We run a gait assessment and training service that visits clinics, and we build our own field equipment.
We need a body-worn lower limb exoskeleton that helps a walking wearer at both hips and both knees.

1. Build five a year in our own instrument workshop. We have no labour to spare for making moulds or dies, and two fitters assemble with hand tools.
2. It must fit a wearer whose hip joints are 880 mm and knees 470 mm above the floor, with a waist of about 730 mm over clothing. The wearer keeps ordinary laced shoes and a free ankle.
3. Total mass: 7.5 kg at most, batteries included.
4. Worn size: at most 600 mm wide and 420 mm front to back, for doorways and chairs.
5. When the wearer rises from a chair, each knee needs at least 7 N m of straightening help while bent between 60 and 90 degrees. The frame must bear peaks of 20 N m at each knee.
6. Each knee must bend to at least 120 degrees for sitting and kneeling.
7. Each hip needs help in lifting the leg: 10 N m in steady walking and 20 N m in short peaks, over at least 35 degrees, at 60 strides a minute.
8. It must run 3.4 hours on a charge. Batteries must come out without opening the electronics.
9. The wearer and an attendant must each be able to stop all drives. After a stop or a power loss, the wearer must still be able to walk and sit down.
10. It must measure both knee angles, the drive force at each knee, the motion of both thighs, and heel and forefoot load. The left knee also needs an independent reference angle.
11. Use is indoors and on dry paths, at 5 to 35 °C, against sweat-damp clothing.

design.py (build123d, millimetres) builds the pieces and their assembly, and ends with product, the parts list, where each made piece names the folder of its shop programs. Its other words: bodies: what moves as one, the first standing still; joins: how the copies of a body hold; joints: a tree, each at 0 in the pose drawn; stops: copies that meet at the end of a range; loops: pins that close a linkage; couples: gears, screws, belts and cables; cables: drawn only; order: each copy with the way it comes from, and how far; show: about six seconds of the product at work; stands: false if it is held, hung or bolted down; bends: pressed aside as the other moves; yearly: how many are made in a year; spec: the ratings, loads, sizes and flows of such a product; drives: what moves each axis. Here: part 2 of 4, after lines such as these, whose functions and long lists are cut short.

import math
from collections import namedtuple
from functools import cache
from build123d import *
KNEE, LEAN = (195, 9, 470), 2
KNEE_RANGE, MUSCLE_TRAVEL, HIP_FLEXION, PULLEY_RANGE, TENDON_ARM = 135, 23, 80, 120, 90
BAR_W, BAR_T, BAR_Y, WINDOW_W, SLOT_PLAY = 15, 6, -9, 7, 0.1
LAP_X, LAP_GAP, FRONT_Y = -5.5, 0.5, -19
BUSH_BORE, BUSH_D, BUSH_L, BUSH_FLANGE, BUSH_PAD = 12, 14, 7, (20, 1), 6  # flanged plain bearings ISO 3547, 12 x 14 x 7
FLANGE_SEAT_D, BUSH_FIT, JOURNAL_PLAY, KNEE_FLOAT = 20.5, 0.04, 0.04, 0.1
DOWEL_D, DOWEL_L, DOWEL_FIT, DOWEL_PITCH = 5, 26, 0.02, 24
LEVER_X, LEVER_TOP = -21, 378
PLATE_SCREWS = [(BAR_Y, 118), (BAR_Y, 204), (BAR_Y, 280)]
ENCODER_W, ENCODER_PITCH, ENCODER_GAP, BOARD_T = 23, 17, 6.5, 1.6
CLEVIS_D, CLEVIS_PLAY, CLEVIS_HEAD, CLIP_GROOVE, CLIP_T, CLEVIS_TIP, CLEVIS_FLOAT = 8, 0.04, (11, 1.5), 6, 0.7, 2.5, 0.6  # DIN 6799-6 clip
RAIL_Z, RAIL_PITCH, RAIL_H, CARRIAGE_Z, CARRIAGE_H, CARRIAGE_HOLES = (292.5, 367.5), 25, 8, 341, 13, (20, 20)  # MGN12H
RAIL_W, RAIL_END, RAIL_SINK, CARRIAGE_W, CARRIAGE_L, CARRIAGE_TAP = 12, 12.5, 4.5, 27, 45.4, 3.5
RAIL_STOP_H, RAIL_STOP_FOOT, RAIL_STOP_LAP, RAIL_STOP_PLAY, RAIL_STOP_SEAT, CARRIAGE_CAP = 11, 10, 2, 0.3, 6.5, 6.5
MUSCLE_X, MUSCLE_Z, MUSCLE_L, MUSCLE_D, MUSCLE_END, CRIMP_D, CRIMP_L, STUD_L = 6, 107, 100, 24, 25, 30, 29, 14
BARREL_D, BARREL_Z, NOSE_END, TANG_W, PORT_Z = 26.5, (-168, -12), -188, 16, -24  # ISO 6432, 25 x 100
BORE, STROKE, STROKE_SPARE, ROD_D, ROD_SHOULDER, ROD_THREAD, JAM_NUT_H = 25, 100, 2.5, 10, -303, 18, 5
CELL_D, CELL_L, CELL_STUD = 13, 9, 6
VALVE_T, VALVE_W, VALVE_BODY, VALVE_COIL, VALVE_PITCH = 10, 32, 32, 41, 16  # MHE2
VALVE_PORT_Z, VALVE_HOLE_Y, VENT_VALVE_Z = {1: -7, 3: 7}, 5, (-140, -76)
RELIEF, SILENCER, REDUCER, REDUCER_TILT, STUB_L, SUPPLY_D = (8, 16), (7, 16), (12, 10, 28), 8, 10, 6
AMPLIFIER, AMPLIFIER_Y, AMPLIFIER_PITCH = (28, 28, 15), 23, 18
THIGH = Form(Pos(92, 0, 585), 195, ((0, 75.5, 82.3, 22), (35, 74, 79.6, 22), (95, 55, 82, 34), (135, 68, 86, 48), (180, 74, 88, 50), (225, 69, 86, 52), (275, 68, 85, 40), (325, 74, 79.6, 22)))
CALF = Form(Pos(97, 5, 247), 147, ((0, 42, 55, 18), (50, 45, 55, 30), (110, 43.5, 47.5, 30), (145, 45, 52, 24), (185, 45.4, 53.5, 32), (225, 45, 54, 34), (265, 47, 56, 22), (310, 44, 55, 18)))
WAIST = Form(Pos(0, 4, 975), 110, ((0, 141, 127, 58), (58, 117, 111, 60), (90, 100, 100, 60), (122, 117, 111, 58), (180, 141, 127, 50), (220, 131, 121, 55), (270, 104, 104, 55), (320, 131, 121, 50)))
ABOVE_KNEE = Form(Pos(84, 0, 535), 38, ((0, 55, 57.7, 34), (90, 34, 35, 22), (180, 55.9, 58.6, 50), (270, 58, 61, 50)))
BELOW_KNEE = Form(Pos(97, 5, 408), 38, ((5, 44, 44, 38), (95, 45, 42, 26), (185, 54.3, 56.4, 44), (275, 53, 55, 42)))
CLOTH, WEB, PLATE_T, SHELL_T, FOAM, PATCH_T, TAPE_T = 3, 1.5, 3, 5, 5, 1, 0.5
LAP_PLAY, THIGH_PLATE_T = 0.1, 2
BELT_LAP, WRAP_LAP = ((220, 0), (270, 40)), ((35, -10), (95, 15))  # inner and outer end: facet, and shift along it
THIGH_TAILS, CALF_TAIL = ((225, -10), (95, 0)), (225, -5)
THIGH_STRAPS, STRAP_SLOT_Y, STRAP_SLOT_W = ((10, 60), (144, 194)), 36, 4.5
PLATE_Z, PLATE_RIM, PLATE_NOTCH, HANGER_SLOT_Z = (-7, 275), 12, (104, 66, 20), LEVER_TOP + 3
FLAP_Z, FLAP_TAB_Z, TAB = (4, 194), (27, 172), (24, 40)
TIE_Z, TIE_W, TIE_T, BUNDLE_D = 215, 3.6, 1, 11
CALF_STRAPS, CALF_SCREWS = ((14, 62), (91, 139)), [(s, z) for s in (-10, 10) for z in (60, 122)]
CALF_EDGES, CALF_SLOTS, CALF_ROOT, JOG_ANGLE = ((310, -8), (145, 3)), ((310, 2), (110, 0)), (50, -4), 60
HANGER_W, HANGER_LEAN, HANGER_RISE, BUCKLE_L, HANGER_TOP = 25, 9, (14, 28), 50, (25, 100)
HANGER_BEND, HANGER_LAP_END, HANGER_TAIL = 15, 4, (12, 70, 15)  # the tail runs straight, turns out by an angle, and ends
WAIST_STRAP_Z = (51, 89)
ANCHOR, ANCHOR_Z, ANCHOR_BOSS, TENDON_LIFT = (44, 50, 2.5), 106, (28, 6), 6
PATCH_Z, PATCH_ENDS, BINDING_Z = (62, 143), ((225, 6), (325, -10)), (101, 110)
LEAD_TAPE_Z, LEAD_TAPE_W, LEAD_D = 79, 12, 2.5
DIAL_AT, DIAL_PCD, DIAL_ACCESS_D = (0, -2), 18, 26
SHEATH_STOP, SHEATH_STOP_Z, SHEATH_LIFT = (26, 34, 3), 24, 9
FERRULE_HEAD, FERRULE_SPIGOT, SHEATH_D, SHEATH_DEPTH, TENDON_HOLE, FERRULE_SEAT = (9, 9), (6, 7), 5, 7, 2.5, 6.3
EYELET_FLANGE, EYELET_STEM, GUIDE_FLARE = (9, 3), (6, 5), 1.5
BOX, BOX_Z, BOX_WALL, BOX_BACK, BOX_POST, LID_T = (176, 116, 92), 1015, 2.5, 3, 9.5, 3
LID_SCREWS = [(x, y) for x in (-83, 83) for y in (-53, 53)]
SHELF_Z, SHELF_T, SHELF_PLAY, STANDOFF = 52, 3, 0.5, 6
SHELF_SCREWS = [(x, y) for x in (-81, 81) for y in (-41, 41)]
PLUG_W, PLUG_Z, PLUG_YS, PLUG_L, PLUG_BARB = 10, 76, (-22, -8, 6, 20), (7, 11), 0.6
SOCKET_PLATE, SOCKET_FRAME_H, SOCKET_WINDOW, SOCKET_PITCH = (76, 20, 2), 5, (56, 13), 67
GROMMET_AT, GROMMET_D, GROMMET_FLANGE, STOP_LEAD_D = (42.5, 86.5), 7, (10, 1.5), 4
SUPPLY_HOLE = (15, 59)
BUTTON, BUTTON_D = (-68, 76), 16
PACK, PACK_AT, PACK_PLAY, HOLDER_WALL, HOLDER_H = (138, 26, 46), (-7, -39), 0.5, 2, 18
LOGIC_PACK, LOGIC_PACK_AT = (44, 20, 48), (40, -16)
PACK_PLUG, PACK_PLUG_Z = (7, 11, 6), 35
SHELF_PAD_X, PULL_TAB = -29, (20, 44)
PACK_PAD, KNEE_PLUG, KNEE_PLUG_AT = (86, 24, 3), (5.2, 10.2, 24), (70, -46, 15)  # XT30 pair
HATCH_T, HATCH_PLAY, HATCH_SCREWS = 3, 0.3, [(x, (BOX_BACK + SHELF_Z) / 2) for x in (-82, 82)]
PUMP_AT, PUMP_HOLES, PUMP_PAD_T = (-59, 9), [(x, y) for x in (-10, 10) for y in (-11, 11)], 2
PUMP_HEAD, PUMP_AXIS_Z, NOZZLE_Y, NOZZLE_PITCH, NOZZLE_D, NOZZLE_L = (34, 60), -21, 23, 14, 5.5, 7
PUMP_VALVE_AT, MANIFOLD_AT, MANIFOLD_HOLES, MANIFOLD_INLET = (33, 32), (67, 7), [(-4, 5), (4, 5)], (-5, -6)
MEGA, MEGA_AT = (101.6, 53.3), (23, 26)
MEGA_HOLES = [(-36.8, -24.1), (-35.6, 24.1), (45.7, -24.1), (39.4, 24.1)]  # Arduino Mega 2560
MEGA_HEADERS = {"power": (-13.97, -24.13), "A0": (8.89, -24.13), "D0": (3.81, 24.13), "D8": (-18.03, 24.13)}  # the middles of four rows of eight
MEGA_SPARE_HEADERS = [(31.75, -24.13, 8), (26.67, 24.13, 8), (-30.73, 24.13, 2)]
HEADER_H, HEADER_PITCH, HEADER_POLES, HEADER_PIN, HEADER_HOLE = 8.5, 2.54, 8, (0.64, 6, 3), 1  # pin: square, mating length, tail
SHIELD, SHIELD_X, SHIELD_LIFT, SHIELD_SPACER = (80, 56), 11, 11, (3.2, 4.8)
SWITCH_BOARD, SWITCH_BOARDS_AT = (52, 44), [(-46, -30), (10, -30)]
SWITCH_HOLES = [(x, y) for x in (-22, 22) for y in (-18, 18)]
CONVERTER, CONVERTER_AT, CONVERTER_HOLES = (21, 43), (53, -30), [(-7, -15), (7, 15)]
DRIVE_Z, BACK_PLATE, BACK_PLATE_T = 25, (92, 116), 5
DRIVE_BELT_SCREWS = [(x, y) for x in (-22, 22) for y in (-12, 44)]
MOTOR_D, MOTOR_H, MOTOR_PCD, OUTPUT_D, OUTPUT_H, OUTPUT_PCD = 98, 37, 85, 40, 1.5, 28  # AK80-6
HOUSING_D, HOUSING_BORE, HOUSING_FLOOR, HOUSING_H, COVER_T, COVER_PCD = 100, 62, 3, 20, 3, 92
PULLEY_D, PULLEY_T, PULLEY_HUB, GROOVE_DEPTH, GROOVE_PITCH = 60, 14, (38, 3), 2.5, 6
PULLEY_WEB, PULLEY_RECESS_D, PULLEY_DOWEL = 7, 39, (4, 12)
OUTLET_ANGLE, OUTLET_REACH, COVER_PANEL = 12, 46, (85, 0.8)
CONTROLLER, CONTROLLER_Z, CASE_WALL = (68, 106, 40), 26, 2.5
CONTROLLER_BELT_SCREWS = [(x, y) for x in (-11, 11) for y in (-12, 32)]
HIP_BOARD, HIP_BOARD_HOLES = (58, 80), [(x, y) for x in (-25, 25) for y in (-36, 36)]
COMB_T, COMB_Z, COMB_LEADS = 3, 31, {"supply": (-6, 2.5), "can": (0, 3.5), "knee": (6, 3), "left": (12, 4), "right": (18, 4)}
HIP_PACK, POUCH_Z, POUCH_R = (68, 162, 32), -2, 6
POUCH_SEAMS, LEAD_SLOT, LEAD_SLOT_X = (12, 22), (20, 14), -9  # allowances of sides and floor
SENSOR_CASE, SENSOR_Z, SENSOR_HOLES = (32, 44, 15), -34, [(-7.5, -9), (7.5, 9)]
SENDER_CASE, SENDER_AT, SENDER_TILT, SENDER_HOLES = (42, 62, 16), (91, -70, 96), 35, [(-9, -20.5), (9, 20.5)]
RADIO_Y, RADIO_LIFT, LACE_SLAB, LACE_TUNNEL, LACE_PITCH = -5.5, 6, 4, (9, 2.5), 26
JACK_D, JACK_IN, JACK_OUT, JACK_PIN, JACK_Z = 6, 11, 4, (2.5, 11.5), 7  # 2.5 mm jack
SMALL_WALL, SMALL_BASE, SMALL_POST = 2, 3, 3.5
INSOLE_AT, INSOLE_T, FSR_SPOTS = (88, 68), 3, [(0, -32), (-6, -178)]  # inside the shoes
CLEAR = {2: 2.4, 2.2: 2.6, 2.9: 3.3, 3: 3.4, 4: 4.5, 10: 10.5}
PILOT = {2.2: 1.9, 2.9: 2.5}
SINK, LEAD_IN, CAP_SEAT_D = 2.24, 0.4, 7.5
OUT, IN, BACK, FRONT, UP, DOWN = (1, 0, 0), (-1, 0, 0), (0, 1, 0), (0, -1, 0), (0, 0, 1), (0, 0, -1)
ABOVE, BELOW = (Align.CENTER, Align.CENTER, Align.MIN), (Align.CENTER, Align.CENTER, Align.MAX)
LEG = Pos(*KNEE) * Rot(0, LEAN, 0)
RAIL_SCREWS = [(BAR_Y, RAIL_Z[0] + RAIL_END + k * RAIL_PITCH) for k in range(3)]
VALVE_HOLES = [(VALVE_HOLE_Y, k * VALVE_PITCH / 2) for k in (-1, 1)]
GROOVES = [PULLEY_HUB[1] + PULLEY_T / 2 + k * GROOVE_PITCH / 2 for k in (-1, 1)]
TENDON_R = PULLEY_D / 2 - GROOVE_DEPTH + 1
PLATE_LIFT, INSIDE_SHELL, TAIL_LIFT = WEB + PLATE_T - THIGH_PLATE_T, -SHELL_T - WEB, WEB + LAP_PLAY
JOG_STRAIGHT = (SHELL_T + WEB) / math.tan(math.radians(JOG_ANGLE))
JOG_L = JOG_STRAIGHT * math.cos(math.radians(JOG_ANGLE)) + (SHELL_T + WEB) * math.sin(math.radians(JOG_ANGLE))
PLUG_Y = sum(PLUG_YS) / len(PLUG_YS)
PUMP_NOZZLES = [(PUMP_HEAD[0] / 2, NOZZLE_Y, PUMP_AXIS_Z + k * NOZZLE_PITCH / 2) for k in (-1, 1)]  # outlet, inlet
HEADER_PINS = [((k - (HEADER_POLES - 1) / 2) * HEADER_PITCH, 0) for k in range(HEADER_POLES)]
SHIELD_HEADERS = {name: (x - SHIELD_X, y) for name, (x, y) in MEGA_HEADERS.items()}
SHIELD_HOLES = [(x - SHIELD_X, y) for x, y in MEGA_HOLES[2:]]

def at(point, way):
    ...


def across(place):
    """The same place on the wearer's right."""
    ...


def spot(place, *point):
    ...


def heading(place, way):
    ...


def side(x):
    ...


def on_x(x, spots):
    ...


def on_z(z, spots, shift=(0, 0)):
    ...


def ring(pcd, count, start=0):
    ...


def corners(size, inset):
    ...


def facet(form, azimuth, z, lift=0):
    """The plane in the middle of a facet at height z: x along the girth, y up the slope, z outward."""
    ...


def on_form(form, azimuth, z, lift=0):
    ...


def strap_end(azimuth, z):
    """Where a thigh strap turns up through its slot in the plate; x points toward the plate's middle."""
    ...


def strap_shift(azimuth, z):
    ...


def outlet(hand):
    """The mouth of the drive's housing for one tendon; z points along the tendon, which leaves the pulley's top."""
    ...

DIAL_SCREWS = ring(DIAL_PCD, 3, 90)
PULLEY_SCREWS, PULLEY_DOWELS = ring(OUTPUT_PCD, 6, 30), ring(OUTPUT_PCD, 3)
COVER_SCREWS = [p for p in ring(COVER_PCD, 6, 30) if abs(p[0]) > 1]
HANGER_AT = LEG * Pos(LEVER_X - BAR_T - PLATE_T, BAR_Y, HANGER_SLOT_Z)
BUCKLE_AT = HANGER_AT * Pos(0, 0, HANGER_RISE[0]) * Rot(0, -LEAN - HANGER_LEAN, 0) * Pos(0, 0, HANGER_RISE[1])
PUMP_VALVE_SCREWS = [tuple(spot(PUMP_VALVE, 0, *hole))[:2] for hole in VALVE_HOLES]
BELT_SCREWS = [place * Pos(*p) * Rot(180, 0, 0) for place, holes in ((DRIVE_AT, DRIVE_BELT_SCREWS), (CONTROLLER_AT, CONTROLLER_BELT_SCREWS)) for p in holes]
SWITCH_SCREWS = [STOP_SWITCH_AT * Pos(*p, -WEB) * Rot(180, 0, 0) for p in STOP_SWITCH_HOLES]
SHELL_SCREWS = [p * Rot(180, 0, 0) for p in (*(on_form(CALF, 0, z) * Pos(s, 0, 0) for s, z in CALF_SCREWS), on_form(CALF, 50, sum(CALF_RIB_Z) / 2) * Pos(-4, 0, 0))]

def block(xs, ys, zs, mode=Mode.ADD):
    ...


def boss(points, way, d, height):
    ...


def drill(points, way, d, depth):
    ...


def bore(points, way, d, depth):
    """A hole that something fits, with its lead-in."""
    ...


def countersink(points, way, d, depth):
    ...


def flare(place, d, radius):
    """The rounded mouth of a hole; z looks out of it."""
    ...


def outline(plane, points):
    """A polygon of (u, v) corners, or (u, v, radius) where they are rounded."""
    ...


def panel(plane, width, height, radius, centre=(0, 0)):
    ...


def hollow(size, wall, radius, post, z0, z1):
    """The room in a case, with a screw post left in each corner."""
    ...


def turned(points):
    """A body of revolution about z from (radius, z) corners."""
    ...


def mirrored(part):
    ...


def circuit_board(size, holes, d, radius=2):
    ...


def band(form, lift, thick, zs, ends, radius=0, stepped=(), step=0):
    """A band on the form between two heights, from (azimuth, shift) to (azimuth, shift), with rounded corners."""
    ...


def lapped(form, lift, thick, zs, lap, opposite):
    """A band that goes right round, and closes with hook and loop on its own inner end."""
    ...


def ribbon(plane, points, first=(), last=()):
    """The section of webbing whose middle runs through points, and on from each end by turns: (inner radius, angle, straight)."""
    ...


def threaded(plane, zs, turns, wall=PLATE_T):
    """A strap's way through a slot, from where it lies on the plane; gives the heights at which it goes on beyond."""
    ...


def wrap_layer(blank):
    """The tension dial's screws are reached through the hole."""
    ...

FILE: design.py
@cache
def make_left_thigh_wrap():
    return wrap_layer(lapped(THIGH, -CLOTH, CLOTH, (0, THIGH.height), WRAP_LAP, 225))


def make_right_thigh_wrap():
    return mirrored(make_left_thigh_wrap())


def thigh_strap(zs):
    """Goes round the thigh and up through a slot at each edge of the plate. The rear end is sewn back onto itself; the front tail is pulled tight, and closes with hook and loop."""
    middle, over = sum(zs) / 2, WEB + PLATE_T - TAIL_LIFT
    rear, front = ((azimuth, strap_shift(azimuth, middle)) for azimuth in (35, 325))
    with BuildPart() as strap:
        add(band(THIGH, 0, WEB, zs, [rear, front]))
        for (azimuth, _), ends in ((rear, [rear, THIGH_TAILS[1]]), (front, [THIGH_TAILS[0], front])):
            beyond = threaded(strap_end(azimuth, middle), zs, [(PLATE_T / 2, 180, 1)])
            add(band(THIGH, TAIL_LIFT, WEB, beyond, ends, stepped=(azimuth,), step=over))
    return strap.part


@cache
def make_left_lower_thigh_strap():
    return thigh_strap(THIGH_STRAPS[0])


def make_right_lower_thigh_strap():
    return mirrored(make_left_lower_thigh_strap())


@cache
def make_left_upper_thigh_strap():
    return thigh_strap(THIGH_STRAPS[1])


def make_right_upper_thigh_strap():
    return mirrored(make_left_upper_thigh_strap())


@cache
def make_left_wrap_flap():
    """Covers the straps at the back of the thigh."""
    return band(THIGH, WEB, WEB, FLAP_Z, [(95, -18), (180, 3)], stepped=(95,), step=TAIL_LIFT)


def make_right_wrap_flap():
    return mirrored(make_left_wrap_flap())


def make_hook_tab():
    with BuildPart() as tab:
        extrude(panel(Plane.XY, *TAB, 2), WEB)
    return tab.part


def make_lead_tape():
    """Cloth tape round the thigh lever and its spacer; it holds the encoder's lead against the lever."""
    x0, x1, half = -BAR_T - LEAD_D, LAP_X - LEVER_X, BAR_W / 2
    with BuildPart() as tape:
        extrude(outline(Plane.XY, [(x1, half + TAPE_T), (x0 - TAPE_T, half + TAPE_T, LEAD_D + TAPE_T), (x0 - TAPE_T, -half - TAPE_T, LEAD_D + TAPE_T), (x1, -half - TAPE_T),
                                   (x1, -half), (x0, -half, LEAD_D), (x0, half, LEAD_D), (x1, half)]), LEAD_TAPE_W / 2, both=True)
    return tape.part


def plate_screws():
    return [THIGH.place.inverse() * LEG * at(p, IN) for p in on_x(LEVER_X - BAR_T - THIGH_PLATE_T, PLATE_SCREWS)]


@cache
def make_left_thigh_plate():
    middle, (notch_z, notch_l, depth) = sum(PLATE_Z) / 2, PLATE_NOTCH
    hanger_slot = Plane(THIGH.place.inverse() * HANGER_AT * Plane.YZ.location)
    with BuildPart() as plate:
        add(band(THIGH, PLATE_LIFT, THIGH_PLATE_T, PLATE_Z, [(325, strap_shift(325, middle) - PLATE_RIM), (35, strap_shift(35, middle) + PLATE_RIM)], radius=18))
        extrude(outline(strap_end(325, notch_z), [(-PLATE_RIM - 4, -notch_l / 2), (depth - PLATE_RIM, -8, 10), (depth - PLATE_RIM, 8, 10), (-PLATE_RIM - 4, notch_l / 2)]), 6, mode=Mode.SUBTRACT)
        for zs in THIGH_STRAPS:
            for azimuth in (35, 325):
                extrude(panel(strap_end(azimuth, sum(zs) / 2), STRAP_SLOT_W, zs[1] - zs[0] + 4, 1.5, (STRAP_SLOT_W / 2, 0)), 6, mode=Mode.SUBTRACT)
        extrude(panel(hanger_slot, HANGER_W + 2, STRAP_SLOT_W, 0.8, (0, -STRAP_SLOT_W / 2)), 6, both=True, mode=Mode.SUBTRACT)
        for k in (-1, 1):
            extrude(panel(strap_end(35, TIE_Z), TIE_W + 1.4, 3, 0.8, (0, k * (BUNDLE_D + 3) / 2)), 6, mode=Mode.SUBTRACT)
        for place in plate_screws():
            drill([spot(place, 0, 0, 1)], heading(place, UP), CLEAR[4], THIGH_PLATE_T + 2)
    return plate.part


def make_right_thigh_plate():
    return mirrored(make_left_thigh_plate())


def shell_screws():
    return [CALF.place.inverse() * place * Pos(0, 0, SHELL_T) for place in SHELL_SCREWS]


def calf_slot(k, zs, lift=0):
    """Where a calf strap enters the shell's front (0) or rear (1) slot; x points across the slot."""
    azimuth, shift = CALF_SLOTS[k]
    plane = facet(CALF, azimuth, sum(zs) / 2, lift)
    return plane.shift_origin(plane.origin + plane.x_dir * shift)


@cache
def make_left_calf_shell():
    """Printed standing on its lower edge, so that the straps pull along the layers."""
    with BuildPart() as shell:
        add(band(CALF, -SHELL_T, SHELL_T, (0, CALF.height), CALF_EDGES, radius=12))
        for zs in CALF_STRAPS:
            for k, width in enumerate((SHELL_T + WEB, JOG_L)):
                extrude(panel(calf_slot(k, zs), width, zs[1] - zs[0] + 4, 1.5, (width / 2, 0)), SHELL_T + 1, both=True, mode=Mode.SUBTRACT)
        for place in shell_screws():
            countersink([place.position], heading(place, UP), 4, SHELL_T + 1)
    return shell.part


def make_right_calf_shell():
    return mirrored(make_left_calf_shell())


@cache
def make_left_calf_pad():
    """Lines the shell between its slots."""
    (front, a), (rear, b) = CALF_SLOTS
    return band(CALF, -SHELL_T - FOAM, FOAM, (-2, CALF.height + 2), [(front, a + SHELL_T + WEB), (rear, b)])


def make_right_calf_pad():
    return mirrored(make_left_calf_pad())


def calf_strap(zs):
    """From its hook tab on the shell, in through the rear slot, round the shin and out through the front slot; the tail is pulled tight, and closes on the strap with hook and loop."""
    (front, rear), free = CALF_SLOTS, (185, 225, 265)
    with BuildPart() as strap:
        add(band(CALF, 0, WEB, zs, [CALF_ROOT, rear], stepped=CALF_ROOT[:1], step=WEB))
        inside = threaded(calf_slot(1, zs), zs, [(SHELL_T / 2, -JOG_ANGLE, JOG_STRAIGHT), (SHELL_T / 2, JOG_ANGLE, 1)], SHELL_T)
        add(band(CALF, INSIDE_SHELL, WEB, inside, [(rear[0], rear[1] + JOG_L + 0.5), front], stepped=free, step=-INSIDE_SHELL))
        beyond = threaded(calf_slot(0, inside, INSIDE_SHELL), inside, [(SHELL_T / 2, 180, 1)], SHELL_T)
        add(band(CALF, 0, WEB, beyond, [CALF_TAIL, front], stepped=free, step=TAIL_LIFT))
    return strap.part


@cache
def make_left_lower_calf_strap():
    return calf_strap(CALF_STRAPS[0])


def make_right_lower_calf_strap():
    return mirrored(make_left_lower_calf_strap())


@cache
def make_left_upper_calf_strap():
    return calf_strap(CALF_STRAPS[1])


def make_right_upper_calf_strap():
    return mirrored(make_left_upper_calf_strap())


def make_upper_goniometer_band():
    return lapped(ABOVE_KNEE, 0, WEB, (0, ABOVE_KNEE.height), ((90, -25), (90, 25)), 270)


def make_lower_goniometer_band():
    return lapped(BELOW_KNEE, 0, WEB, (0, BELOW_KNEE.height), ((95, -16), (95, 16)), 275)


def belt_layer(blank, hole):
    with BuildPart() as layer:
        add(blank)
        for place in BELT_SCREWS + SWITCH_SCREWS:
            drill([spot(WAIST.place.inverse() * place, 0, 0, 12)], heading(place, UP), hole, 14)
    return layer.part


def make_hip_belt():
    """Its ends lap behind the control box."""
    return belt_layer(lapped(WAIST, -CLOTH, CLOTH, (0, WAIST.height), BELT_LAP, 90), CLEAR[3])


def make_belt_binding():
    """Tape along the belt's upper edge."""
    return band(WAIST, 0, PATCH_T, BINDING_Z, [(320, -14), BELT_LAP[1]])


def make_belt_pad():
    return belt_layer(band(WAIST, -CLOTH - FOAM, FOAM, (3, WAIST.height - 3), [(320, -14), (220, -2)]), 9)


def make_waist_strap():
    """Threads through the back of the control box, and fastens on the belt at both hips."""
    form = WAIST._replace(facets=tuple((a, lo + BOX_BACK, hi + BOX_BACK, r) if a == 270 else (a, lo, hi, r) for a, lo, hi, r in WAIST.facets))
    return band(form, 0, WEB, WAIST_STRAP_Z, [(220, -18), (320, 18)])


def hanger_points(*places):
    """The middle of webbing that lies behind the places' x."""
    return [(p.X, p.Z) for p in (spot(place, -WEB / 2, 0, 0) - HANGER_AT.position for place in places)]


def make_lower_hanger():
    """A loop through the plate and the buckle, sewn shut along its whole lap; it carries the knee module, and flexes with the hip."""
    lean, outer = LEAN + HANGER_LEAN, PLATE_T + TAIL_LIFT
    foot, top = hanger_points(HANGER_AT, BUCKLE_AT)
    half = math.tan(math.radians(lean / 2))
    knee, = hanger_points(HANGER_AT * Pos(0, 0, HANGER_RISE[0] - half * WEB / 2))
    low, high = (rise - (HANGER_BEND + WEB) * half for rise in HANGER_RISE)
    rising = [(PLATE_T / 2, 180, low), (HANGER_BEND + WEB + PLATE_T, lean, high - HANGER_LAP_END)]
    falling = [(outer / 2, -180, high), (HANGER_BEND + WEB + outer, -lean, low - HANGER_LAP_END)]
    with BuildPart() as strap:
        extrude(ribbon(Plane.XZ, [foot, knee, top], rising, falling), HANGER_W / 2, both=True)
    return strap.part


def make_upper_hanger():
    """Sewn to the belt; its tail sets the module's height in the buckle's ladder lock. The hip stop switch is screwed through the right one."""
    straight, angle, tip = HANGER_TAIL
    run = hanger_points(*(BUCKLE_AT * Pos(0, 0, BUCKLE_L + rise) for rise in (0, HANGER_RISE[0])), *(on_form(WAIST, 0, z, WEB) * Rot(0, -90, 0) for z in HANGER_TOP))
    with BuildPart() as strap:
        extrude(ribbon(Plane.XZ, run, [(PLATE_T / 2, 180, straight), (HANGER_BEND, -angle, tip)]), HANGER_W / 2, both=True)
        for place in map(across, SWITCH_SCREWS):
            drill([spot(place, 0, 0, 1) - HANGER_AT.position], heading(place, UP), CLEAR[3], WEB + 2)
    return strap.part


def make_battery_pouch():
    """A pocket from one blank: face, sides and floor, each with an allowance that is turned in and sewn to the back. The pack's plugs pass the slot in the floor."""
    (w, h, d), r, (beside, below) = HIP_PACK, POUCH_R, POUCH_SEAMS
    middle, half_w, half_h = 2 * WEB + d / 2, w / 2 - r - 1, h / 2 - r - 1
    with BuildPart() as sides:
        extrude(panel(Plane.XZ, w + 2 * WEB, d + 2 * WEB, r + WEB, (0, middle)), half_h, both=True)
        extrude(panel(Plane.XZ, w, d, r, (0, middle)), h, both=True, mode=Mode.SUBTRACT)
        extrude(outline(Plane.XY, [(k * x, y) for k in (-1, 1) for x, y in ((half_w, -h), (half_w, -half_h), (half_w - beside, below - half_h), (half_w - beside, h))[::k]]), middle, mode=Mode.SUBTRACT)
    with BuildPart() as pouch:
        extrude(panel(side(0), h + 2 * WEB, d + 2 * WEB, r + WEB, (0, middle)), half_w - 2, both=True)
        extrude(panel(side(0), h, d, r, (0, middle)), w, both=True, mode=Mode.SUBTRACT)
        block((-w, w), (below - half_h, h), (0, 2 * d), Mode.SUBTRACT)
        for k in (-1, 1):
            extrude(outline(Plane.XY, [(k * (half_w - 2), -half_h), (k * w, -half_h), (k * w, below - half_h), (k * (half_w - 2 - beside), below - half_h)][::k]), middle, mode=Mode.SUBTRACT)
        extrude(panel(Plane.XZ.offset(h / 2), *LEAD_SLOT, 3, (LEAD_SLOT_X, middle)), WEB, mode=Mode.SUBTRACT)
        add(sides.part)
    return pouch.part


def make_pouch_flap():
    """The pouch's back, sewn to the belt; it runs on over the top and down the face, where it closes with hook and loop."""
    (w, h, d), r = HIP_PACK, POUCH_R
    face, top, end = d + 3 * WEB, h / 2, r + 1 - h / 2
    with BuildPart() as flap:
        extrude(outline(side(0), [(end, 0), (top + WEB, 0, 2 * WEB), (top + WEB, face + WEB, 2 * WEB), (end, face + WEB), (end, face), (top, face, WEB), (top, WEB, WEB), (end, WEB)]), w / 2 - 2, both=True)
    return flap.part

def make_insole():
    with BuildPart() as sole:
        with BuildSketch():
            with BuildLine():
                Spline((0, 0), (-26, -14), (-30, -50), (-24, -105), (-40, -165), (-36, -220), (-12, -248), (18, -232), (42, -175), (37, -110), (31, -50), (26, -14), periodic=True)
            make_face()
        extrude(amount=INSOLE_T / 2, both=True)
    return sole.part


# ---------------------------------------------------------------- hip drive and tendon fittings
def make_drive_back_plate():
    """Screwed through the belt; it takes the actuator's torque and spreads its heat, and the case stands in the open air."""
    with BuildPart() as plate:
        extrude(panel(Plane.XY, *BACK_PLATE, 12, (0, -2)), BACK_PLATE_T)
        countersink(on_z(0, ring(MOTOR_PCD, 4, 45)), DOWN, 3, BACK_PLATE_T)
        drill(on_z(0, DRIVE_BELT_SCREWS), DOWN, 3, BACK_PLATE_T)
    return plate.part


def make_pulley_housing():
    with BuildPart() as housing:
        Cylinder(HOUSING_D / 2, HOUSING_H, align=ABOVE)
        for hand in (-1, 1):
            extrude(panel(Plane(Rot(0, 0, hand * OUTLET_ANGLE)), OUTLET_REACH - 8, 13, 2, (hand * (OUTLET_REACH + 8) / 2, TENDON_R)), HOUSING_H)
        drill([(0, 0, HOUSING_H)], UP, HOUSING_BORE, HOUSING_H - HOUSING_FLOOR)
        drill([(0, 0, HOUSING_FLOOR)], UP, OUTPUT_D + 3, HOUSING_FLOOR)
        drill(on_z(HOUSING_H, ring(MOTOR_PCD, 4)), UP, 7.5, HOUSING_H - HOUSING_FLOOR)
        countersink(on_z(HOUSING_FLOOR, ring(MOTOR_PCD, 4)), UP, 3, HOUSING_FLOOR)
        drill(on_z(HOUSING_H, COVER_SCREWS), UP, PILOT[2.9], 10)
        for hand in (-1, 1):
            mouth = outlet(hand)
            extrude(panel(Plane(Rot(0, 0, hand * OUTLET_ANGLE)).offset(HOUSING_FLOOR), 22, 12, 1, (hand * 11, TENDON_R - 3)), HOUSING_H, mode=Mode.SUBTRACT)
            bore([mouth.position], heading(mouth, UP), FERRULE_SEAT, FERRULE_SPIGOT[1] + 1)
            drill([mouth.position], heading(mouth, UP), TENDON_HOLE + 0.5, OUTLET_REACH)
    return housing.part


def make_pulley_cover():
    with BuildPart() as cover:
        Cylinder(HOUSING_D / 2, COVER_T, align=ABOVE)
        chamfer(cover.edges().group_by(Axis.Z)[-1], 1)
        drill([(0, 0, COVER_T)], UP, *COVER_PANEL)
        drill([(0, 0, COVER_T)], UP, 11, COVER_T)
        drill(on_z(COVER_T, PULLEY_SCREWS), UP, 5, COVER_T)
        drill(on_z(COVER_T, COVER_SCREWS), UP, CLEAR[2.9], COVER_T)
    return cover.part


def make_tendon_pulley():
    """A groove for each tendon; they are wound opposite ways and knotted in two of the six wells. Three dowels take the torque."""
    (hub_d, hub_h), r, g = PULLEY_HUB, PULLEY_D / 2, GROOVE_DEPTH
    top = hub_h + PULLEY_T
    with BuildPart() as pulley:
        turned([(5, 0), (hub_d / 2, 0), (hub_d / 2, hub_h), (r, hub_h), *(p for z in GROOVES for p in ((r, z - g), (r - g, z), (r, z + g))), (r, top), (5, top)])
        drill([(0, 0, top)], UP, PULLEY_RECESS_D, top - PULLEY_WEB)
        drill(on_z(PULLEY_WEB, PULLEY_SCREWS), UP, CLEAR[4], PULLEY_WEB)
        drill(on_z(PULLEY_WEB, PULLEY_DOWELS), UP, PULLEY_DOWEL[0] + DOWEL_FIT, PULLEY_WEB)
        drill(on_z(top, ring(43, 6)), UP, 6, PULLEY_T)
        for (x, y), z in zip(ring(PULLEY_D, 6)[:3:-1], GROOVES):
            drill([(x, y, z)], (x, y, 0), TENDON_HOLE, 10)
    return pulley.part


def make_sheath_ferrule():
    (head_d, head_l), (spigot_d, spigot_l) = FERRULE_HEAD, FERRULE_SPIGOT
    with BuildPart() as ferrule:
        turned([(0, -spigot_l), (spigot_d / 2 - LEAD_IN, -spigot_l), (spigot_d / 2, LEAD_IN - spigot_l), (spigot_d / 2, 0), (head_d / 2, 0), (head_d / 2, head_l - 0.5), (head_d / 2 - 0.5, head_l), (0, head_l)])
        drill([(0, 0, head_l)], UP, SHEATH_D + 0.2, SHEATH_DEPTH)
        drill([(0, 0, head_l)], UP, TENDON_HOLE, head_l + spigot_l)
    return ferrule.part


def make_sheath_stop():
    """The sheath's ferrule sits in its top; the tendon leaves below through a ceramic eyelet."""
    w, h, t = SHEATH_STOP
    with BuildPart() as stop:
        extrude(panel(Plane.XY, w, h, 5), t)
        extrude(panel(Plane.XY, 12, h / 2, 2), SHEATH_LIFT + 5.5)
        bore([(0, h / 4, SHEATH_LIFT)], BACK, FERRULE_SEAT, FERRULE_SPIGOT[1] + 1)
        bore([(0, -h / 4, SHEATH_LIFT)], FRONT, FERRULE_SEAT, EYELET_STEM[1] + 0.5)
        drill([(0, h / 4, SHEATH_LIFT)], BACK, TENDON_HOLE + 0.5, h)
        drill(on_z(t, corners((w, h), 4)), UP, 2.5, t)
    return stop.part


def make_tendon_anchor():
    """Sewn to the wrap through its corner holes; the tendon passes the guide and winds onto the dial."""
    (w, h, t), (d, high) = ANCHOR, ANCHOR_BOSS
    with BuildPart() as anchor:
        extrude(panel(Plane.XY, w, h, 6), t)
        boss([(*DIAL_AT, 0)], UP, d, high)
        extrude(panel(Plane.XY, 20, 8, 2, (0, h / 2 - 5)), TENDON_LIFT + 4)
        boss(on_z(0, corners((w, h), 6)), UP, 9, t + 1.5)
        drill(on_z(t + 1.5, corners((w, h), 6)), UP, 4, t + 1.5)
        drill([(0, h / 2, TENDON_LIFT)], BACK, TENDON_HOLE, 10)
        flare(at((0, h / 2 - 1, TENDON_LIFT), BACK), TENDON_HOLE, GUIDE_FLARE)
        countersink(on_z(0, DIAL_SCREWS, DIAL_AT), DOWN, 3, high)
    return anchor.part


# ---------------------------------------------------------------- control box and cases
def make_control_box():
    """Both batteries slide in from below, behind a hatch."""
    (w, h, d), wall, rim = BOX, BOX_WALL, 2 * (PACK_PLAY + HOLDER_WALL)
    packs = ((PACK, PACK_AT), (LOGIC_PACK, LOGIC_PACK_AT))
    strap = [WAIST.place.position.Z + z - BOX_Z for z in WAIST_STRAP_Z]
    with BuildPart() as box:
        extrude(panel(Plane.XY, w, h, 2), d)
        hollow(BOX, wall, 4, BOX_POST, BOX_BACK, d)
        for x, y in SHELF_SCREWS:
            extrude(panel(Plane.XY, 11, 20, 1.5, (x + math.copysign(1, x), y + math.copysign(6, y))), SHELF_Z)
        for (a, b, _), centre in packs:
            extrude(panel(Plane.XY, a + rim, b + rim, 1, centre), HOLDER_H)
        for (a, b, _), (x, y) in packs:
            block((x - a / 2 - PACK_PLAY, x + a / 2 + PACK_PLAY), (-h / 2, y + b / 2 + PACK_PLAY), (BOX_BACK, SHELF_Z), Mode.SUBTRACT)
        block((-w, w), (-h, HATCH_T - h / 2), (BOX_BACK, SHELF_Z), Mode.SUBTRACT)
        drill([(x, HATCH_T - h / 2, z) for x, z in HATCH_SCREWS], FRONT, 4, 7)
        for k in (-1, 1):
            extrude(panel(Plane.XY, 34, strap[1] - strap[0] + 3, 2, (k * 59, sum(strap) / 2)), BOX_BACK, mode=Mode.SUBTRACT)
            extrude(panel(side(k * w / 2), 60, 32, 6, (0, 28)), wall, both=True, mode=Mode.SUBTRACT)
            extrude(panel(side(k * w / 2), *SOCKET_PLATE[:2], 3, (PLUG_Y, PLUG_Z)), k * SOCKET_FRAME_H)
            extrude(panel(side(k * w / 2), *SOCKET_WINDOW, 1, (PLUG_Y, PLUG_Z)), SOCKET_FRAME_H, both=True, mode=Mode.SUBTRACT)
            drill([(k * (w / 2 + SOCKET_FRAME_H), PLUG_Y + j * SOCKET_PITCH / 2, PLUG_Z) for j in (-1, 1)], (k, 0, 0), PILOT[2.9], SOCKET_FRAME_H + wall)
        for width, depth, centre in ((144, 40, (0, 29)), (120, 24, (12, 72))):
            extrude(panel(Plane.XZ.offset(-h / 2), width, depth, 5, centre), wall, mode=Mode.SUBTRACT)
        drill([(BUTTON[0], h / 2, BUTTON[1])], BACK, BUTTON_D + 0.5, wall)
        drill([(-w / 2, *SUPPLY_HOLE)], IN, SUPPLY_D + 1, wall)
        drill([(-w / 2, *GROMMET_AT)], IN, GROMMET_D, wall)
        block((-w / 2, wall - w / 2), (GROMMET_AT[0] - GROMMET_D / 2, GROMMET_AT[0] + GROMMET_D / 2), (GROMMET_AT[1], d), Mode.SUBTRACT)
        drill(on_z(d, LID_SCREWS), UP, 4, 7)
        drill(on_z(SHELF_Z, SHELF_SCREWS), UP, PILOT[2.9], 10)
    return box.part


def make_battery_hatch():
    w, h = BOX[0], SHELF_Z - BOX_BACK - 2 * HATCH_PLAY
    with BuildPart() as hatch:
        extrude(outline(Plane.XZ, [(-w / 2, 0), (w / 2, 0), (w / 2, HATCH_T, 2), (-w / 2, HATCH_T, 2)]), h / 2, both=True)
        countersink([(x, 0, HATCH_T) for x, _ in HATCH_SCREWS], UP, 3, HATCH_T)
    return hatch.part


def make_battery_pad():
    """One on the hatch and one on the shelf hold the knee battery, and give way to a larger or swollen pack. The shelf's ends beside the logic battery's way."""
    with BuildPart() as pad:
        extrude(panel(Plane.XY, *PACK_PAD[:2], 3), PACK_PAD[2])
    return pad.part


def make_pull_tab():
    """Stuck on the logic battery; its tail lies over the knee battery, and ends just inside the hatch."""
    with BuildPart() as tab:
        extrude(panel(Plane.XY, *PULL_TAB, 4, (0, (LOGIC_PACK[1] - PULL_TAB[1]) / 2 - 2)), TAPE_T)
    return tab.part


def socket_screws(z):
    return [(0, k * SOCKET_PITCH / 2, z) for k in (-1, 1)]


def make_socket_plate():
    """A leg's four sockets snap into it; it stands out far enough for the shelf to pass them."""
    length, width, thick = SOCKET_PLATE
    with BuildPart() as plate:
        extrude(panel(Plane.XY, width, length, 3), thick)
        with Locations(*((0, y - PLUG_Y) for y in PLUG_YS)):
            Box(PLUG_W, PLUG_W, thick, align=ABOVE, mode=Mode.SUBTRACT)
        drill(socket_screws(thick), UP, CLEAR[2.9], thick)
    return plate.part


def board_screws(z, mega=MEGA_HOLES):
    return [p for holes, shift in ((mega, MEGA_AT), *((SWITCH_HOLES, a) for a in SWITCH_BOARDS_AT), (CONVERTER_HOLES, CONVERTER_AT)) for p in on_z(z, holes, shift)]


def make_box_shelf():
    """Pump, valve and manifold hang on its back; the boards stand on its front."""
    w, h = (v - 2 * (BOX_WALL + SHELF_PLAY) for v in BOX[:2])
    with BuildPart() as shelf:
        extrude(panel(Plane.XY, w, h, 1), SHELF_T)
        for centre in corners(BOX, 0):
            extrude(panel(Plane.XY, 2 * (BOX_POST + SHELF_PLAY), 2 * (BOX_POST + SHELF_PLAY), 4, centre), SHELF_T, mode=Mode.SUBTRACT)
        boss(board_screws(0), UP, 6.5, SHELF_T + STANDOFF)
        drill(board_screws(SHELF_T + STANDOFF), UP, PILOT[2.9], SHELF_T + STANDOFF)
        drill(on_z(SHELF_T, SHELF_SCREWS), UP, CLEAR[2.9], SHELF_T)
        drill(on_z(SHELF_T, PUMP_HOLES, PUMP_AT) + on_z(SHELF_T, MANIFOLD_HOLES, MANIFOLD_AT) + on_z(SHELF_T, PUMP_VALVE_SCREWS), UP, CLEAR[3], SHELF_T)
        for size, centre in (((11, 34), (-35, 26)), ((9, 16), (71, -38))):
            extrude(panel(Plane.XY, *size, 3, centre), SHELF_T, mode=Mode.SUBTRACT)
    return shelf.part


def lid(size, thick, holes, d):
    with BuildPart() as cover:
        extrude(panel(Plane.XY, *size[:2], 2 if size is BOX else 5), thick)
        chamfer(cover.edges().group_by(Axis.Z)[-1], 0.6)
        drill(on_z(thick, holes), UP, d, thick)
    return cover.part


def make_box_lid():
    return lid(BOX, LID_T, LID_SCREWS, 4)


def make_pump_pad():
    with BuildPart() as pad:
        extrude(panel(Plane.XY, 32, 56, 3), PUMP_PAD_T)
        drill(on_z(PUMP_PAD_T, PUMP_HOLES), UP, CLEAR[3], PUMP_PAD_T)
    return pad.part


def make_switch_board():
    return circuit_board(SWITCH_BOARD, SWITCH_HOLES, 3.2)


def make_controller_shield():
    """Plugs onto the knee controller, gives each lead a keyed socket with its 5 V, ground and signals, and carries the receiver for both insoles."""
    with BuildPart() as shield:
        add(circuit_board(SHIELD, SHIELD_HOLES, 3.2))
        drill([p for row in SHIELD_HEADERS.values() for p in on_z(BOARD_T, HEADER_PINS, row)], UP, HEADER_HOLE, BOARD_T)
    return shield.part


def make_hip_board():
    return circuit_board(HIP_BOARD, HIP_BOARD_HOLES, 3.2)


def make_controller_case():
    (w, h, d), wall = CONTROLLER, CASE_WALL
    with BuildPart() as case:
        extrude(panel(Plane.XY, w, h, 5), d)
        hollow(CONTROLLER, wall, 3, 9, wall, d)
        boss(on_z(0, HIP_BOARD_HOLES), UP, 6.5, 10)
        boss(on_z(0, CONTROLLER_BELT_SCREWS), UP, 9, 5.5)
        drill(on_z(d, corners(CONTROLLER, 5)), UP, PILOT[2.9], 10)
        drill(on_z(10, HIP_BOARD_HOLES), UP, PILOT[2.9], 8.8)
        drill(on_z(0, CONTROLLER_BELT_SCREWS), DOWN, 4, 5.5)
        extrude(panel(Plane.XZ.offset(h / 2), 32, 30, 4, (6, d - 5)), -wall, mode=Mode.SUBTRACT)
        for x, width in ((-15, 8), (0, 13), (15, 8)):
            extrude(panel(Plane.XZ.offset(-h / 2), width, 14, 2, (x, d - 14)), wall, mode=Mode.SUBTRACT)
    return case.part


def make_cable_comb():
    """Grips the leads where they leave the controller case; each is pushed in through its slit."""
    with BuildPart() as comb:
        extrude(panel(Plane.XZ, 37, 23, 1, (6, CONTROLLER[2] - 11.5)), COMB_T, dir=BACK)
        for x, d in COMB_LEADS.values():
            drill([(x, 0, COMB_Z)], FRONT, d, COMB_T)
            block((x - 0.5, x + 0.5), (0, COMB_T), (COMB_Z, CONTROLLER[2]), Mode.SUBTRACT)
    return comb.part


def make_controller_lid():
    return lid(CONTROLLER, CASE_WALL, corners(CONTROLLER, 5), CLEAR[2.9])


def small_shell(size):
    """A cup that is screwed onto its base from behind."""
    (w, h, d), wall = size, SMALL_WALL
    with BuildPart() as shell:
        extrude(panel(Plane.XY, w, h, 4), d)
        chamfer(shell.edges().group_by(Axis.Z)[-1], 1)
        hollow(size, wall, 2.5, SMALL_POST + 2.5, 0, d - wall)
        drill(on_z(0, corners(size, SMALL_POST)), DOWN, PILOT[2.2], 8)
    return shell.part


def small_base(size, holes, standoff):
    extrude(panel(Plane.XY, *size[:2], 4), SMALL_BASE)
    boss(on_z(0, holes), UP, 5, SMALL_BASE + standoff)
    drill(on_z(SMALL_BASE + standoff, holes), UP, PILOT[2.2], SMALL_BASE + standoff)
    drill(on_z(SMALL_BASE, corners(size, SMALL_POST)), UP, CLEAR[2.2], SMALL_BASE)


def make_sensor_shell():
    with BuildPart() as shell:
        add(small_shell(SENSOR_CASE))
        drill([(SENSOR_CASE[0] / 2, 0, 8)], OUT, 4.5, SENSOR_CASE[0])
    return shell.part


def make_sensor_base():
    """Its tongue is sewn inside the hem of the thigh wrap."""
    with BuildPart() as base:
        extrude(panel(Plane.XY, 20, 46, 4, (0, SENSOR_CASE[1] / 2 + 16)), SMALL_BASE)
        small_base(SENSOR_CASE, SENSOR_HOLES, 4)
    return base.part


def make_transmitter_shell():
    """The cell is charged through the window at its lower end."""
    with BuildPart() as shell:
        add(small_shell(SENDER_CASE))
        drill([(0, SENDER_CASE[1] / 2, JACK_Z)], BACK, JACK_D + 0.2, SMALL_WALL)
        extrude(panel(Plane.XZ.offset(SENDER_CASE[1] / 2), 13, 8, 2, (0, 9)), -SMALL_WALL, mode=Mode.SUBTRACT)
        drill([(5, SENDER_CASE[1] / 2 - 8, SENDER_CASE[2])], UP, 3, SMALL_WALL)
    return shell.part


def make_transmitter_base():
    """The shoe's lace runs through two tunnels under its closed floor."""
    with BuildPart() as base:
        small_base(SENDER_CASE, [(x, y + RADIO_Y) for x, y in SENDER_HOLES], RADIO_LIFT)
        extrude(panel(Plane.XY, *SENDER_CASE[:2], 4), -LACE_SLAB)
        for k in (-1, 1):
            extrude(panel(side(0), *LACE_TUNNEL, 1, (k * LACE_PITCH / 2, -LACE_TUNNEL[1] / 2)), SENDER_CASE[0], both=True, mode=Mode.SUBTRACT)
        drill(on_z(0, corners(SENDER_CASE, SMALL_POST)), UP, CLEAR[2.2], LACE_SLAB)
    return base.part


# ---------------------------------------------------------------- bought units
def make_cylinder_barrel():
    (z0, z1), r = BARREL_Z, BARREL_D / 2
    seams = [p for z in (z0 + 21, z1 - 22) for p in ((r, z - 0.5), (r - 0.3, z), (r, z + 0.5))]
    with BuildPart() as barrel:
        turned([(0, NOSE_END), (10, NOSE_END), (11, NOSE_END + 1), (11, z0), (r, z0), *seams, (r, z1 - 1), (r - 1, z1), (11, z1), (11, 7), (8, 10), (0, 10)])
        for k in (-1, 1):
            block((k * TANG_W / 2, k * r), (-r, r), (z1, 10), Mode.SUBTRACT)
        drill([(r, 0, 0)], OUT, CLEVIS_D + 0.02, BARREL_D)
        drill([(0, 0, z1 - 24)], UP, BORE, STROKE + 12)
        drill([(0, 0, NOSE_END)], DOWN, ROD_D + 0.06, 50)
        drill([(0, r, PORT_Z), (0, r, z0 + 10)], BACK, 9.7, 6.5)
        drill([(0, 6, PORT_Z + 1)], UP, 3, 15)
    return barrel.part


def make_piston_rod():
    piston, end = BARREL_Z[1] - 24 - STROKE + STROKE_SPARE, ROD_SHOULDER - ROD_THREAD
    with BuildPart() as rod:
        turned([(0, end), (4.2, end), (5, end + 0.8), (ROD_D / 2, piston - 12), (BORE / 2 - 0.04, piston - 12), (BORE / 2 - 0.04, piston), (0, piston)])
        for k in (-1, 1):
            block((k * 4.5, k * 6), (-6, 6), (ROD_SHOULDER + 2, ROD_SHOULDER + 8), Mode.SUBTRACT)
    return rod.part


def muscle_end():
    """Stud below z = 0, a square body with its port to the front, then the crimped sleeve."""
    r, z = CRIMP_D / 2, MUSCLE_END
    with BuildPart() as end:
        extrude(panel(Plane.XY, 19, 19, 4), z)
        turned([(0, z), (r - 2, z), (r - 0.7, z + 3), (r - 1.2, z + 3.5), (r, z + 6), (r, z + CRIMP_L - 6), (r - 0.7, z + CRIMP_L - 5), (r - 0.2, z + CRIMP_L - 4), (r - 1, z + CRIMP_L), (0, z + CRIMP_L)])
        boss([(0, 0, 0)], DOWN, 10, STUD_L)
        boss([(0, 0, z / 2)], FRONT, 18, 12)
    return end.part


def make_muscle_foot():
    with BuildPart() as foot:
        add(muscle_end())
        with BuildSketch(Plane.XZ.offset(12)):
            with Locations((0, MUSCLE_END / 2)):
                RegularPolygon(3, 6, major_radius=False)
        extrude(amount=-4, mode=Mode.SUBTRACT)
    return foot.part


def make_muscle_membrane():
    with BuildPart() as hose:
        Cylinder(MUSCLE_D / 2, MUSCLE_L + 2, align=ABOVE)
        drill([(0, 0, MUSCLE_L + 2)], UP, 20, MUSCLE_L + 2)
    return hose.part


def make_muscle_head():
    with BuildPart() as head:
        add(muscle_end())
        drill([(0, 0, MUSCLE_END + CRIMP_L)], UP, MUSCLE_D + 0.1, MUSCLE_TRAVEL + 3.5)
        drill([(0, -12, MUSCLE_END / 2)], FRONT, 13.2, 8)
        drill([(0, -12, MUSCLE_END / 2)], FRONT, 5, 14)
        drill([(0, 0, MUSCLE_END + CRIMP_L)], UP, 5, CRIMP_L + MUSCLE_END / 2)
    return head.part


def tee(thread, length, d, stand, tube):
    """A push-in T whose stud screws in below z = 0; its run lies along y."""
    with BuildPart() as fitting:
        boss([(0, 0, 0)], DOWN, thread, length)
        with BuildSketch():
            RegularPolygon(thread / 2 + 1.7, 6, major_radius=False)
        extrude(amount=4)
        boss([(0, 0, 0)], UP, d - 1, stand)
        for way in (BACK, FRONT):
            boss([(0, 0, stand)], way, d, 1.5 * d)
            boss([(0, 0, stand)], way, d - 2, 1.5 * d + 2)
        drill([(0, 1.5 * d + 2, stand)], BACK, tube, 3 * d + 4)
        drill([(0, 0, -length)], DOWN, 3, length + stand)
    return fitting.part


def make_muscle_tee():
    return tee(13.2, 7, 13, 14, SUPPLY_D)


def make_cylinder_tee():
    return tee(9.7, 5.5, 10, 12, 4)


def make_valve_body():
    """Fed at port 1. The single port is port 2: open to port 1 at rest, and with the coil on to port 3, which lies next to the coil."""
    with BuildPart() as body:
        extrude(panel(side(0), VALVE_W, VALVE_BODY, 1), VALVE_T / 2, both=True)
        boss([(0, -VALVE_W / 2, z) for z in VALVE_PORT_Z.values()], FRONT, 8.5, 3)
        boss([(0, VALVE_W / 2, 0)], BACK, 8.5, 1.5)
        drill([(0, -VALVE_W / 2 - 3, z) for z in VALVE_PORT_Z.values()], FRONT, 4, 9)
        drill([(0, VALVE_W / 2 + 1.5, 0)], BACK, 4, 7)
        drill(on_x(VALVE_T / 2, VALVE_HOLES), OUT, CLEAR[3], VALVE_T)
    return body.part


def make_valve_coil():
    z, half = VALVE_BODY / 2, VALVE_W / 2 - 2
    with BuildPart() as coil:
        extrude(outline(side(0), [(-half, z), (half, z), (half, z + VALVE_COIL, 2), (-4, z + VALVE_COIL, 1), (-half, z + VALVE_COIL - 8, 2)]), VALVE_T / 2, both=True)
    return coil.part


def make_silencer():
    d, length = SILENCER
    with BuildPart() as silencer:
        turned([(1.2, -7), (1.6, -7), (2, -6.5), (2, 2), (d / 2, 2), (d / 2, length, 1.5), (0, length), (0, length - 2), (1.2, length - 2)])
    return silencer.part


def make_relief_valve():
    d, length = RELIEF
    with BuildPart() as valve:
        turned([(0, -9), (1.6, -9), (2, -8.5), (2, 2), (d / 2, 2), (d / 2, length - 4), (d / 2 - 1, length - 4), (d / 2 - 1, length), (0, length)])
        drill([(0, 0, length)], UP, 2, 3)
    return valve.part


def make_tube_reducer():
    """The wide end lies at z = 0."""
    wide, narrow, length = REDUCER
    with BuildPart() as fitting:
        turned([(0, 0), (wide / 2 - 1, 0), (wide / 2 - 1, 2), (wide / 2, 2), (wide / 2, length / 2 - 1), (narrow / 2, length / 2 + 1), (narrow / 2, length - 2), (narrow / 2 - 1, length - 2), (narrow / 2 - 1, length), (0, length)])
        drill([(0, 0, 0)], DOWN, SUPPLY_D, length / 2 - 2)
        drill([(0, 0, length)], UP, 4, length)
    return fitting.part


def make_knee_bush():
    """Its flange's running face lies at z = 0."""
    (flange_d, flange_t), r = BUSH_FLANGE, (BUSH_D + BUSH_FIT) / 2
    with BuildPart() as bush:
        turned([(BUSH_BORE / 2, 0), (flange_d / 2, 0), (flange_d / 2, flange_t), (r, flange_t), (r, BUSH_L - 0.5), (r - 0.3, BUSH_L), (BUSH_BORE / 2, BUSH_L)])
    return bush.part


def make_rail():
    with BuildPart() as rail:
        block((-RAIL_W / 2, RAIL_W / 2), (0, RAIL_H), RAIL_Z)
        for k in (-1, 1):
            block((k * (RAIL_W / 2 - 1), k * RAIL_W), (4.5, 6.5), RAIL_Z, Mode.SUBTRACT)
        drill([(0, RAIL_H, z) for _, z in RAIL_SCREWS], BACK, 3.5, RAIL_H)
        drill([(0, RAIL_H, z) for _, z in RAIL_SCREWS], BACK, 6, RAIL_SINK)
    return rail.part


def make_carriage():
    zs, half = (-CARRIAGE_L / 2, CARRIAGE_L / 2), RAIL_W / 2 + 0.05
    with BuildPart() as carriage:
        block((-CARRIAGE_W / 2, CARRIAGE_W / 2), (3, CARRIAGE_H), zs)
        block((-half, half), (0, RAIL_H + 0.05), zs, Mode.SUBTRACT)
        for k in (-1, 1):
            block((-CARRIAGE_W, CARRIAGE_W), (CARRIAGE_H - 0.4, CARRIAGE_H), (k * (zs[1] - CARRIAGE_CAP), k * zs[1]), Mode.SUBTRACT)
            block((k * (half - 1), k * (half + 1)), (4.55, 6.45), zs)
        drill([(x, CARRIAGE_H, z) for x, z in corners(CARRIAGE_HOLES, 0)], BACK, 3, CARRIAGE_TAP)
    return carriage.part


def make_load_cell():
    with BuildPart() as cell:
        Cylinder(CELL_D / 2, CELL_L, align=ABOVE)
        boss([(0, 0, -CELL_STUD)], UP, 5, CELL_L + 2 * CELL_STUD)
        boss([(0, 0, CELL_L / 2)], BACK, 3.5, CELL_D / 2 + 2)
    return cell.part


def make_amplifier():
    w, l, h = AMPLIFIER
    screws = [(k * AMPLIFIER_PITCH / 2, 0, h) for k in (-1, 1)]
    with BuildPart() as case:
        extrude(panel(Plane.XY, w, l, 4), h)
        fillet(case.edges().group_by(Axis.Z)[-1], 3)
        drill(screws, UP, CLEAR[2.9], h)
        drill(screws, UP, 6.2, h - 3)
    return case.part


def make_actuator_case():
    with BuildPart() as case:
        Cylinder(MOTOR_D / 2, MOTOR_H, align=ABOVE)
        chamfer(case.edges().filter_by(GeomType.CIRCLE), 1)
        block((-12, 12), (-MOTOR_D / 2 - 6, 0), (4, 12))
        drill([(0, 0, MOTOR_H)], UP, OUTPUT_D + 0.1, 14)
        drill(on_z(0, ring(MOTOR_PCD, 4, 45)), DOWN, 3, 6)
        drill(on_z(MOTOR_H, ring(MOTOR_PCD, 4)), UP, 3, 6)
    return case.part


def make_actuator_output():
    with BuildPart() as flange:
        Cylinder(OUTPUT_D / 2, 13.9 + OUTPUT_H, align=BELOW)
        drill(on_z(0, PULLEY_SCREWS), UP, 4, 7)
        drill(on_z(0, PULLEY_DOWELS), UP, PULLEY_DOWEL[0] + DOWEL_FIT, PULLEY_DOWEL[1] - PULLEY_WEB)
    return flange.part


def make_tension_dial():
    with BuildPart() as dial:
        Cylinder(15, 8, align=ABOVE)
        fillet(dial.edges().group_by(Axis.Z)[-1], 2)
        drill(on_z(8, ring(32.5, 12, 15)), UP, 4, 6)
        drill(on_z(0, DIAL_SCREWS), DOWN, 3, 5.5)
    return dial.part


def make_tendon_eyelet():
    (flange_d, flange_l), (stem_d, stem_l), r = EYELET_FLANGE, EYELET_STEM, TENDON_HOLE / 2
    with BuildPart() as eyelet:
        turned([(r, -stem_l), (stem_d / 2, -stem_l), (stem_d / 2, 0), (flange_d / 2, 0), (flange_d / 2, flange_l), (r, flange_l, flange_l)])
    return eyelet.part

def make_buckle():
    """The lip at its top pinches the upper hanger's tail."""
    with BuildPart() as buckle:
        extrude(panel(side(0), HANGER_W + 8, BUCKLE_L + 10, 3, (0, BUCKLE_L / 2)), PLATE_T)
        extrude(panel(Plane.XZ, 10, BUCKLE_L - 16, 3, (2, BUCKLE_L / 2)), HANGER_W / 2 + 4, both=True)
        for z in (STRAP_SLOT_W / 2, BUCKLE_L - STRAP_SLOT_W / 2):
            extrude(panel(side(0), HANGER_W + 2, STRAP_SLOT_W, 0.8, (0, z)), PLATE_T, mode=Mode.SUBTRACT)
        block((PLATE_T, PLATE_T + WEB + 2), (-HANGER_W / 2 - 4, HANGER_W / 2 + 4), (BUCKLE_L - 1, BUCKLE_L + 2))
        block((PLATE_T, PLATE_T + WEB), (-HANGER_W / 2 - 1, HANGER_W / 2 + 1), (BUCKLE_L - 1, BUCKLE_L + 2), Mode.SUBTRACT)
        drill([(7, k * (HANGER_W / 2 + 7), BUCKLE_L / 2) for k in (-1, 1)], OUT, 16, 10)
    return buckle.part


def make_pump():
    """Both nozzles lie above the motor, and point along it."""
    with BuildPart() as pump:
        extrude(panel(Plane.XY, *PUMP_HEAD, 4), -40)
        boss([(PUMP_HEAD[0] / 2, -12, PUMP_AXIS_Z)], OUT, 32, 56)
        boss(PUMP_NOZZLES, OUT, NOZZLE_D, NOZZLE_L)
        drill(on_z(0, PUMP_HOLES), UP, 3, 7)
    return pump.part


def make_manifold():
    with BuildPart() as manifold:
        extrude(panel(Plane.XY, 17, 20, 1), -30)
        boss([(-8.5, *MANIFOLD_INLET)], IN, 8.5, 3)
        boss([(-8.5, 0, -23)], IN, 10, 3)
        boss([(8.5, 0, -23)], OUT, 10, 3)
        drill([(0, 10, -19)], BACK, 9.7, 8)
        drill(on_z(0, MANIFOLD_HOLES), UP, 3, 7)
    return manifold.part


def make_pressure_sensor():
    with BuildPart() as sensor:
        turned([(0, -7), (4.85, -7), (4.85, 0), (8, 0), (8, 24), (4, 28), (0, 28)])
    return sensor.part


def pack(size, radius=2):
    with BuildPart() as battery:
        Box(*size, align=ABOVE)
        fillet(battery.edges(), radius)
    return battery.part


def make_knee_battery():
    return pack(PACK)


def make_knee_battery_plug():
    return pack(KNEE_PLUG, 1)


def make_pin_header():
    """The shield's underside lies at z = 0."""
    (pin, mating, tail), strip = HEADER_PIN, SHIELD_LIFT - HEADER_H
    with BuildPart() as header:
        Box(HEADER_POLES * HEADER_PITCH, 2.5, strip, align=BELOW)
        with Locations(*on_z(tail, HEADER_PINS)):
            Box(pin, pin, tail + strip + mating, align=BELOW)
    return header.part


def make_lead_grommet():
    (flange_d, flange_t), r = GROMMET_FLANGE, GROMMET_D / 2
    with BuildPart() as grommet:
        turned([(STOP_LEAD_D / 2, -BOX_WALL - flange_t), (flange_d / 2, -BOX_WALL - flange_t), (flange_d / 2, -BOX_WALL), (r, -BOX_WALL), (r, 0), (flange_d / 2, 0), (flange_d / 2, flange_t), (STOP_LEAD_D / 2, flange_t)])
    return grommet.part


def make_logic_battery():
    """Its on/off button is reached through the box's side vent."""
    with BuildPart() as battery:
        add(pack(LOGIC_PACK))
        with Locations((LOGIC_PACK[0] / 2, 0, PACK_PLUG_Z)):
            Box(*PACK_PLUG, align=(Align.MIN, Align.CENTER, Align.CENTER))
        boss([(LOGIC_PACK[0] / 2, 0, PACK_PLUG_Z - 12)], OUT, 8, 2)
    return battery.part


def make_hip_battery():
    return pack(HIP_PACK, POUCH_R)


def make_transmitter_cell():
    return pack((26, 35, 4.5), 1)


def module(size, holes, d, parts):
    """A bought circuit module: its board, and (x, y, width, length, height) of what stands on it."""
    with BuildPart() as board:
        add(circuit_board(size, holes, d, 1.5))
        for x, y, a, b, high in parts:
            with Locations((x, y, BOARD_T)):
                Box(a, b, high, align=ABOVE)
    return board.part


def make_knee_controller():
    rows = [*((*row, HEADER_POLES) for row in MEGA_HEADERS.values()), *MEGA_SPARE_HEADERS]
    parts = [(-43, 11, 15, 12, 11), (-43.5, -16, 14, 9, 11), (4, 0, 14, 14, 1.4), (44.45, 2.54, 5, 18 * HEADER_PITCH, HEADER_H)]
    with BuildPart() as controller:
        add(module(MEGA, MEGA_HOLES, 3.2, parts + [(x, y, poles * HEADER_PITCH, 2.5, HEADER_H) for x, y, poles in rows]))
        drill([p for row in MEGA_HEADERS.values() for p in on_z(BOARD_T + HEADER_H, HEADER_PINS, row)], UP, HEADER_HOLE, HEADER_PIN[1] + 1)
    return controller.part


def make_step_up_converter():
    return module(CONVERTER, CONVERTER_HOLES, 3.2, [(0, 0, 12, 12, 7), (3, -15, 8, 8, 10), (-3, 15, 8, 8, 10)])


def make_inertial_sensor():
    return module((20, 27), SENSOR_HOLES, 2.5, [(0, 0, 5, 4, 1.2), (7, 0, 4, 6, 3), (-7, 0, 4, 6, 3)])


def make_radio_module():
    return module((23, 46), SENDER_HOLES, 2.5, [(0, -8, 10, 16, 2.2), (0, 17, 8, 6, 3), (0, -20, 8, 6, 3)])
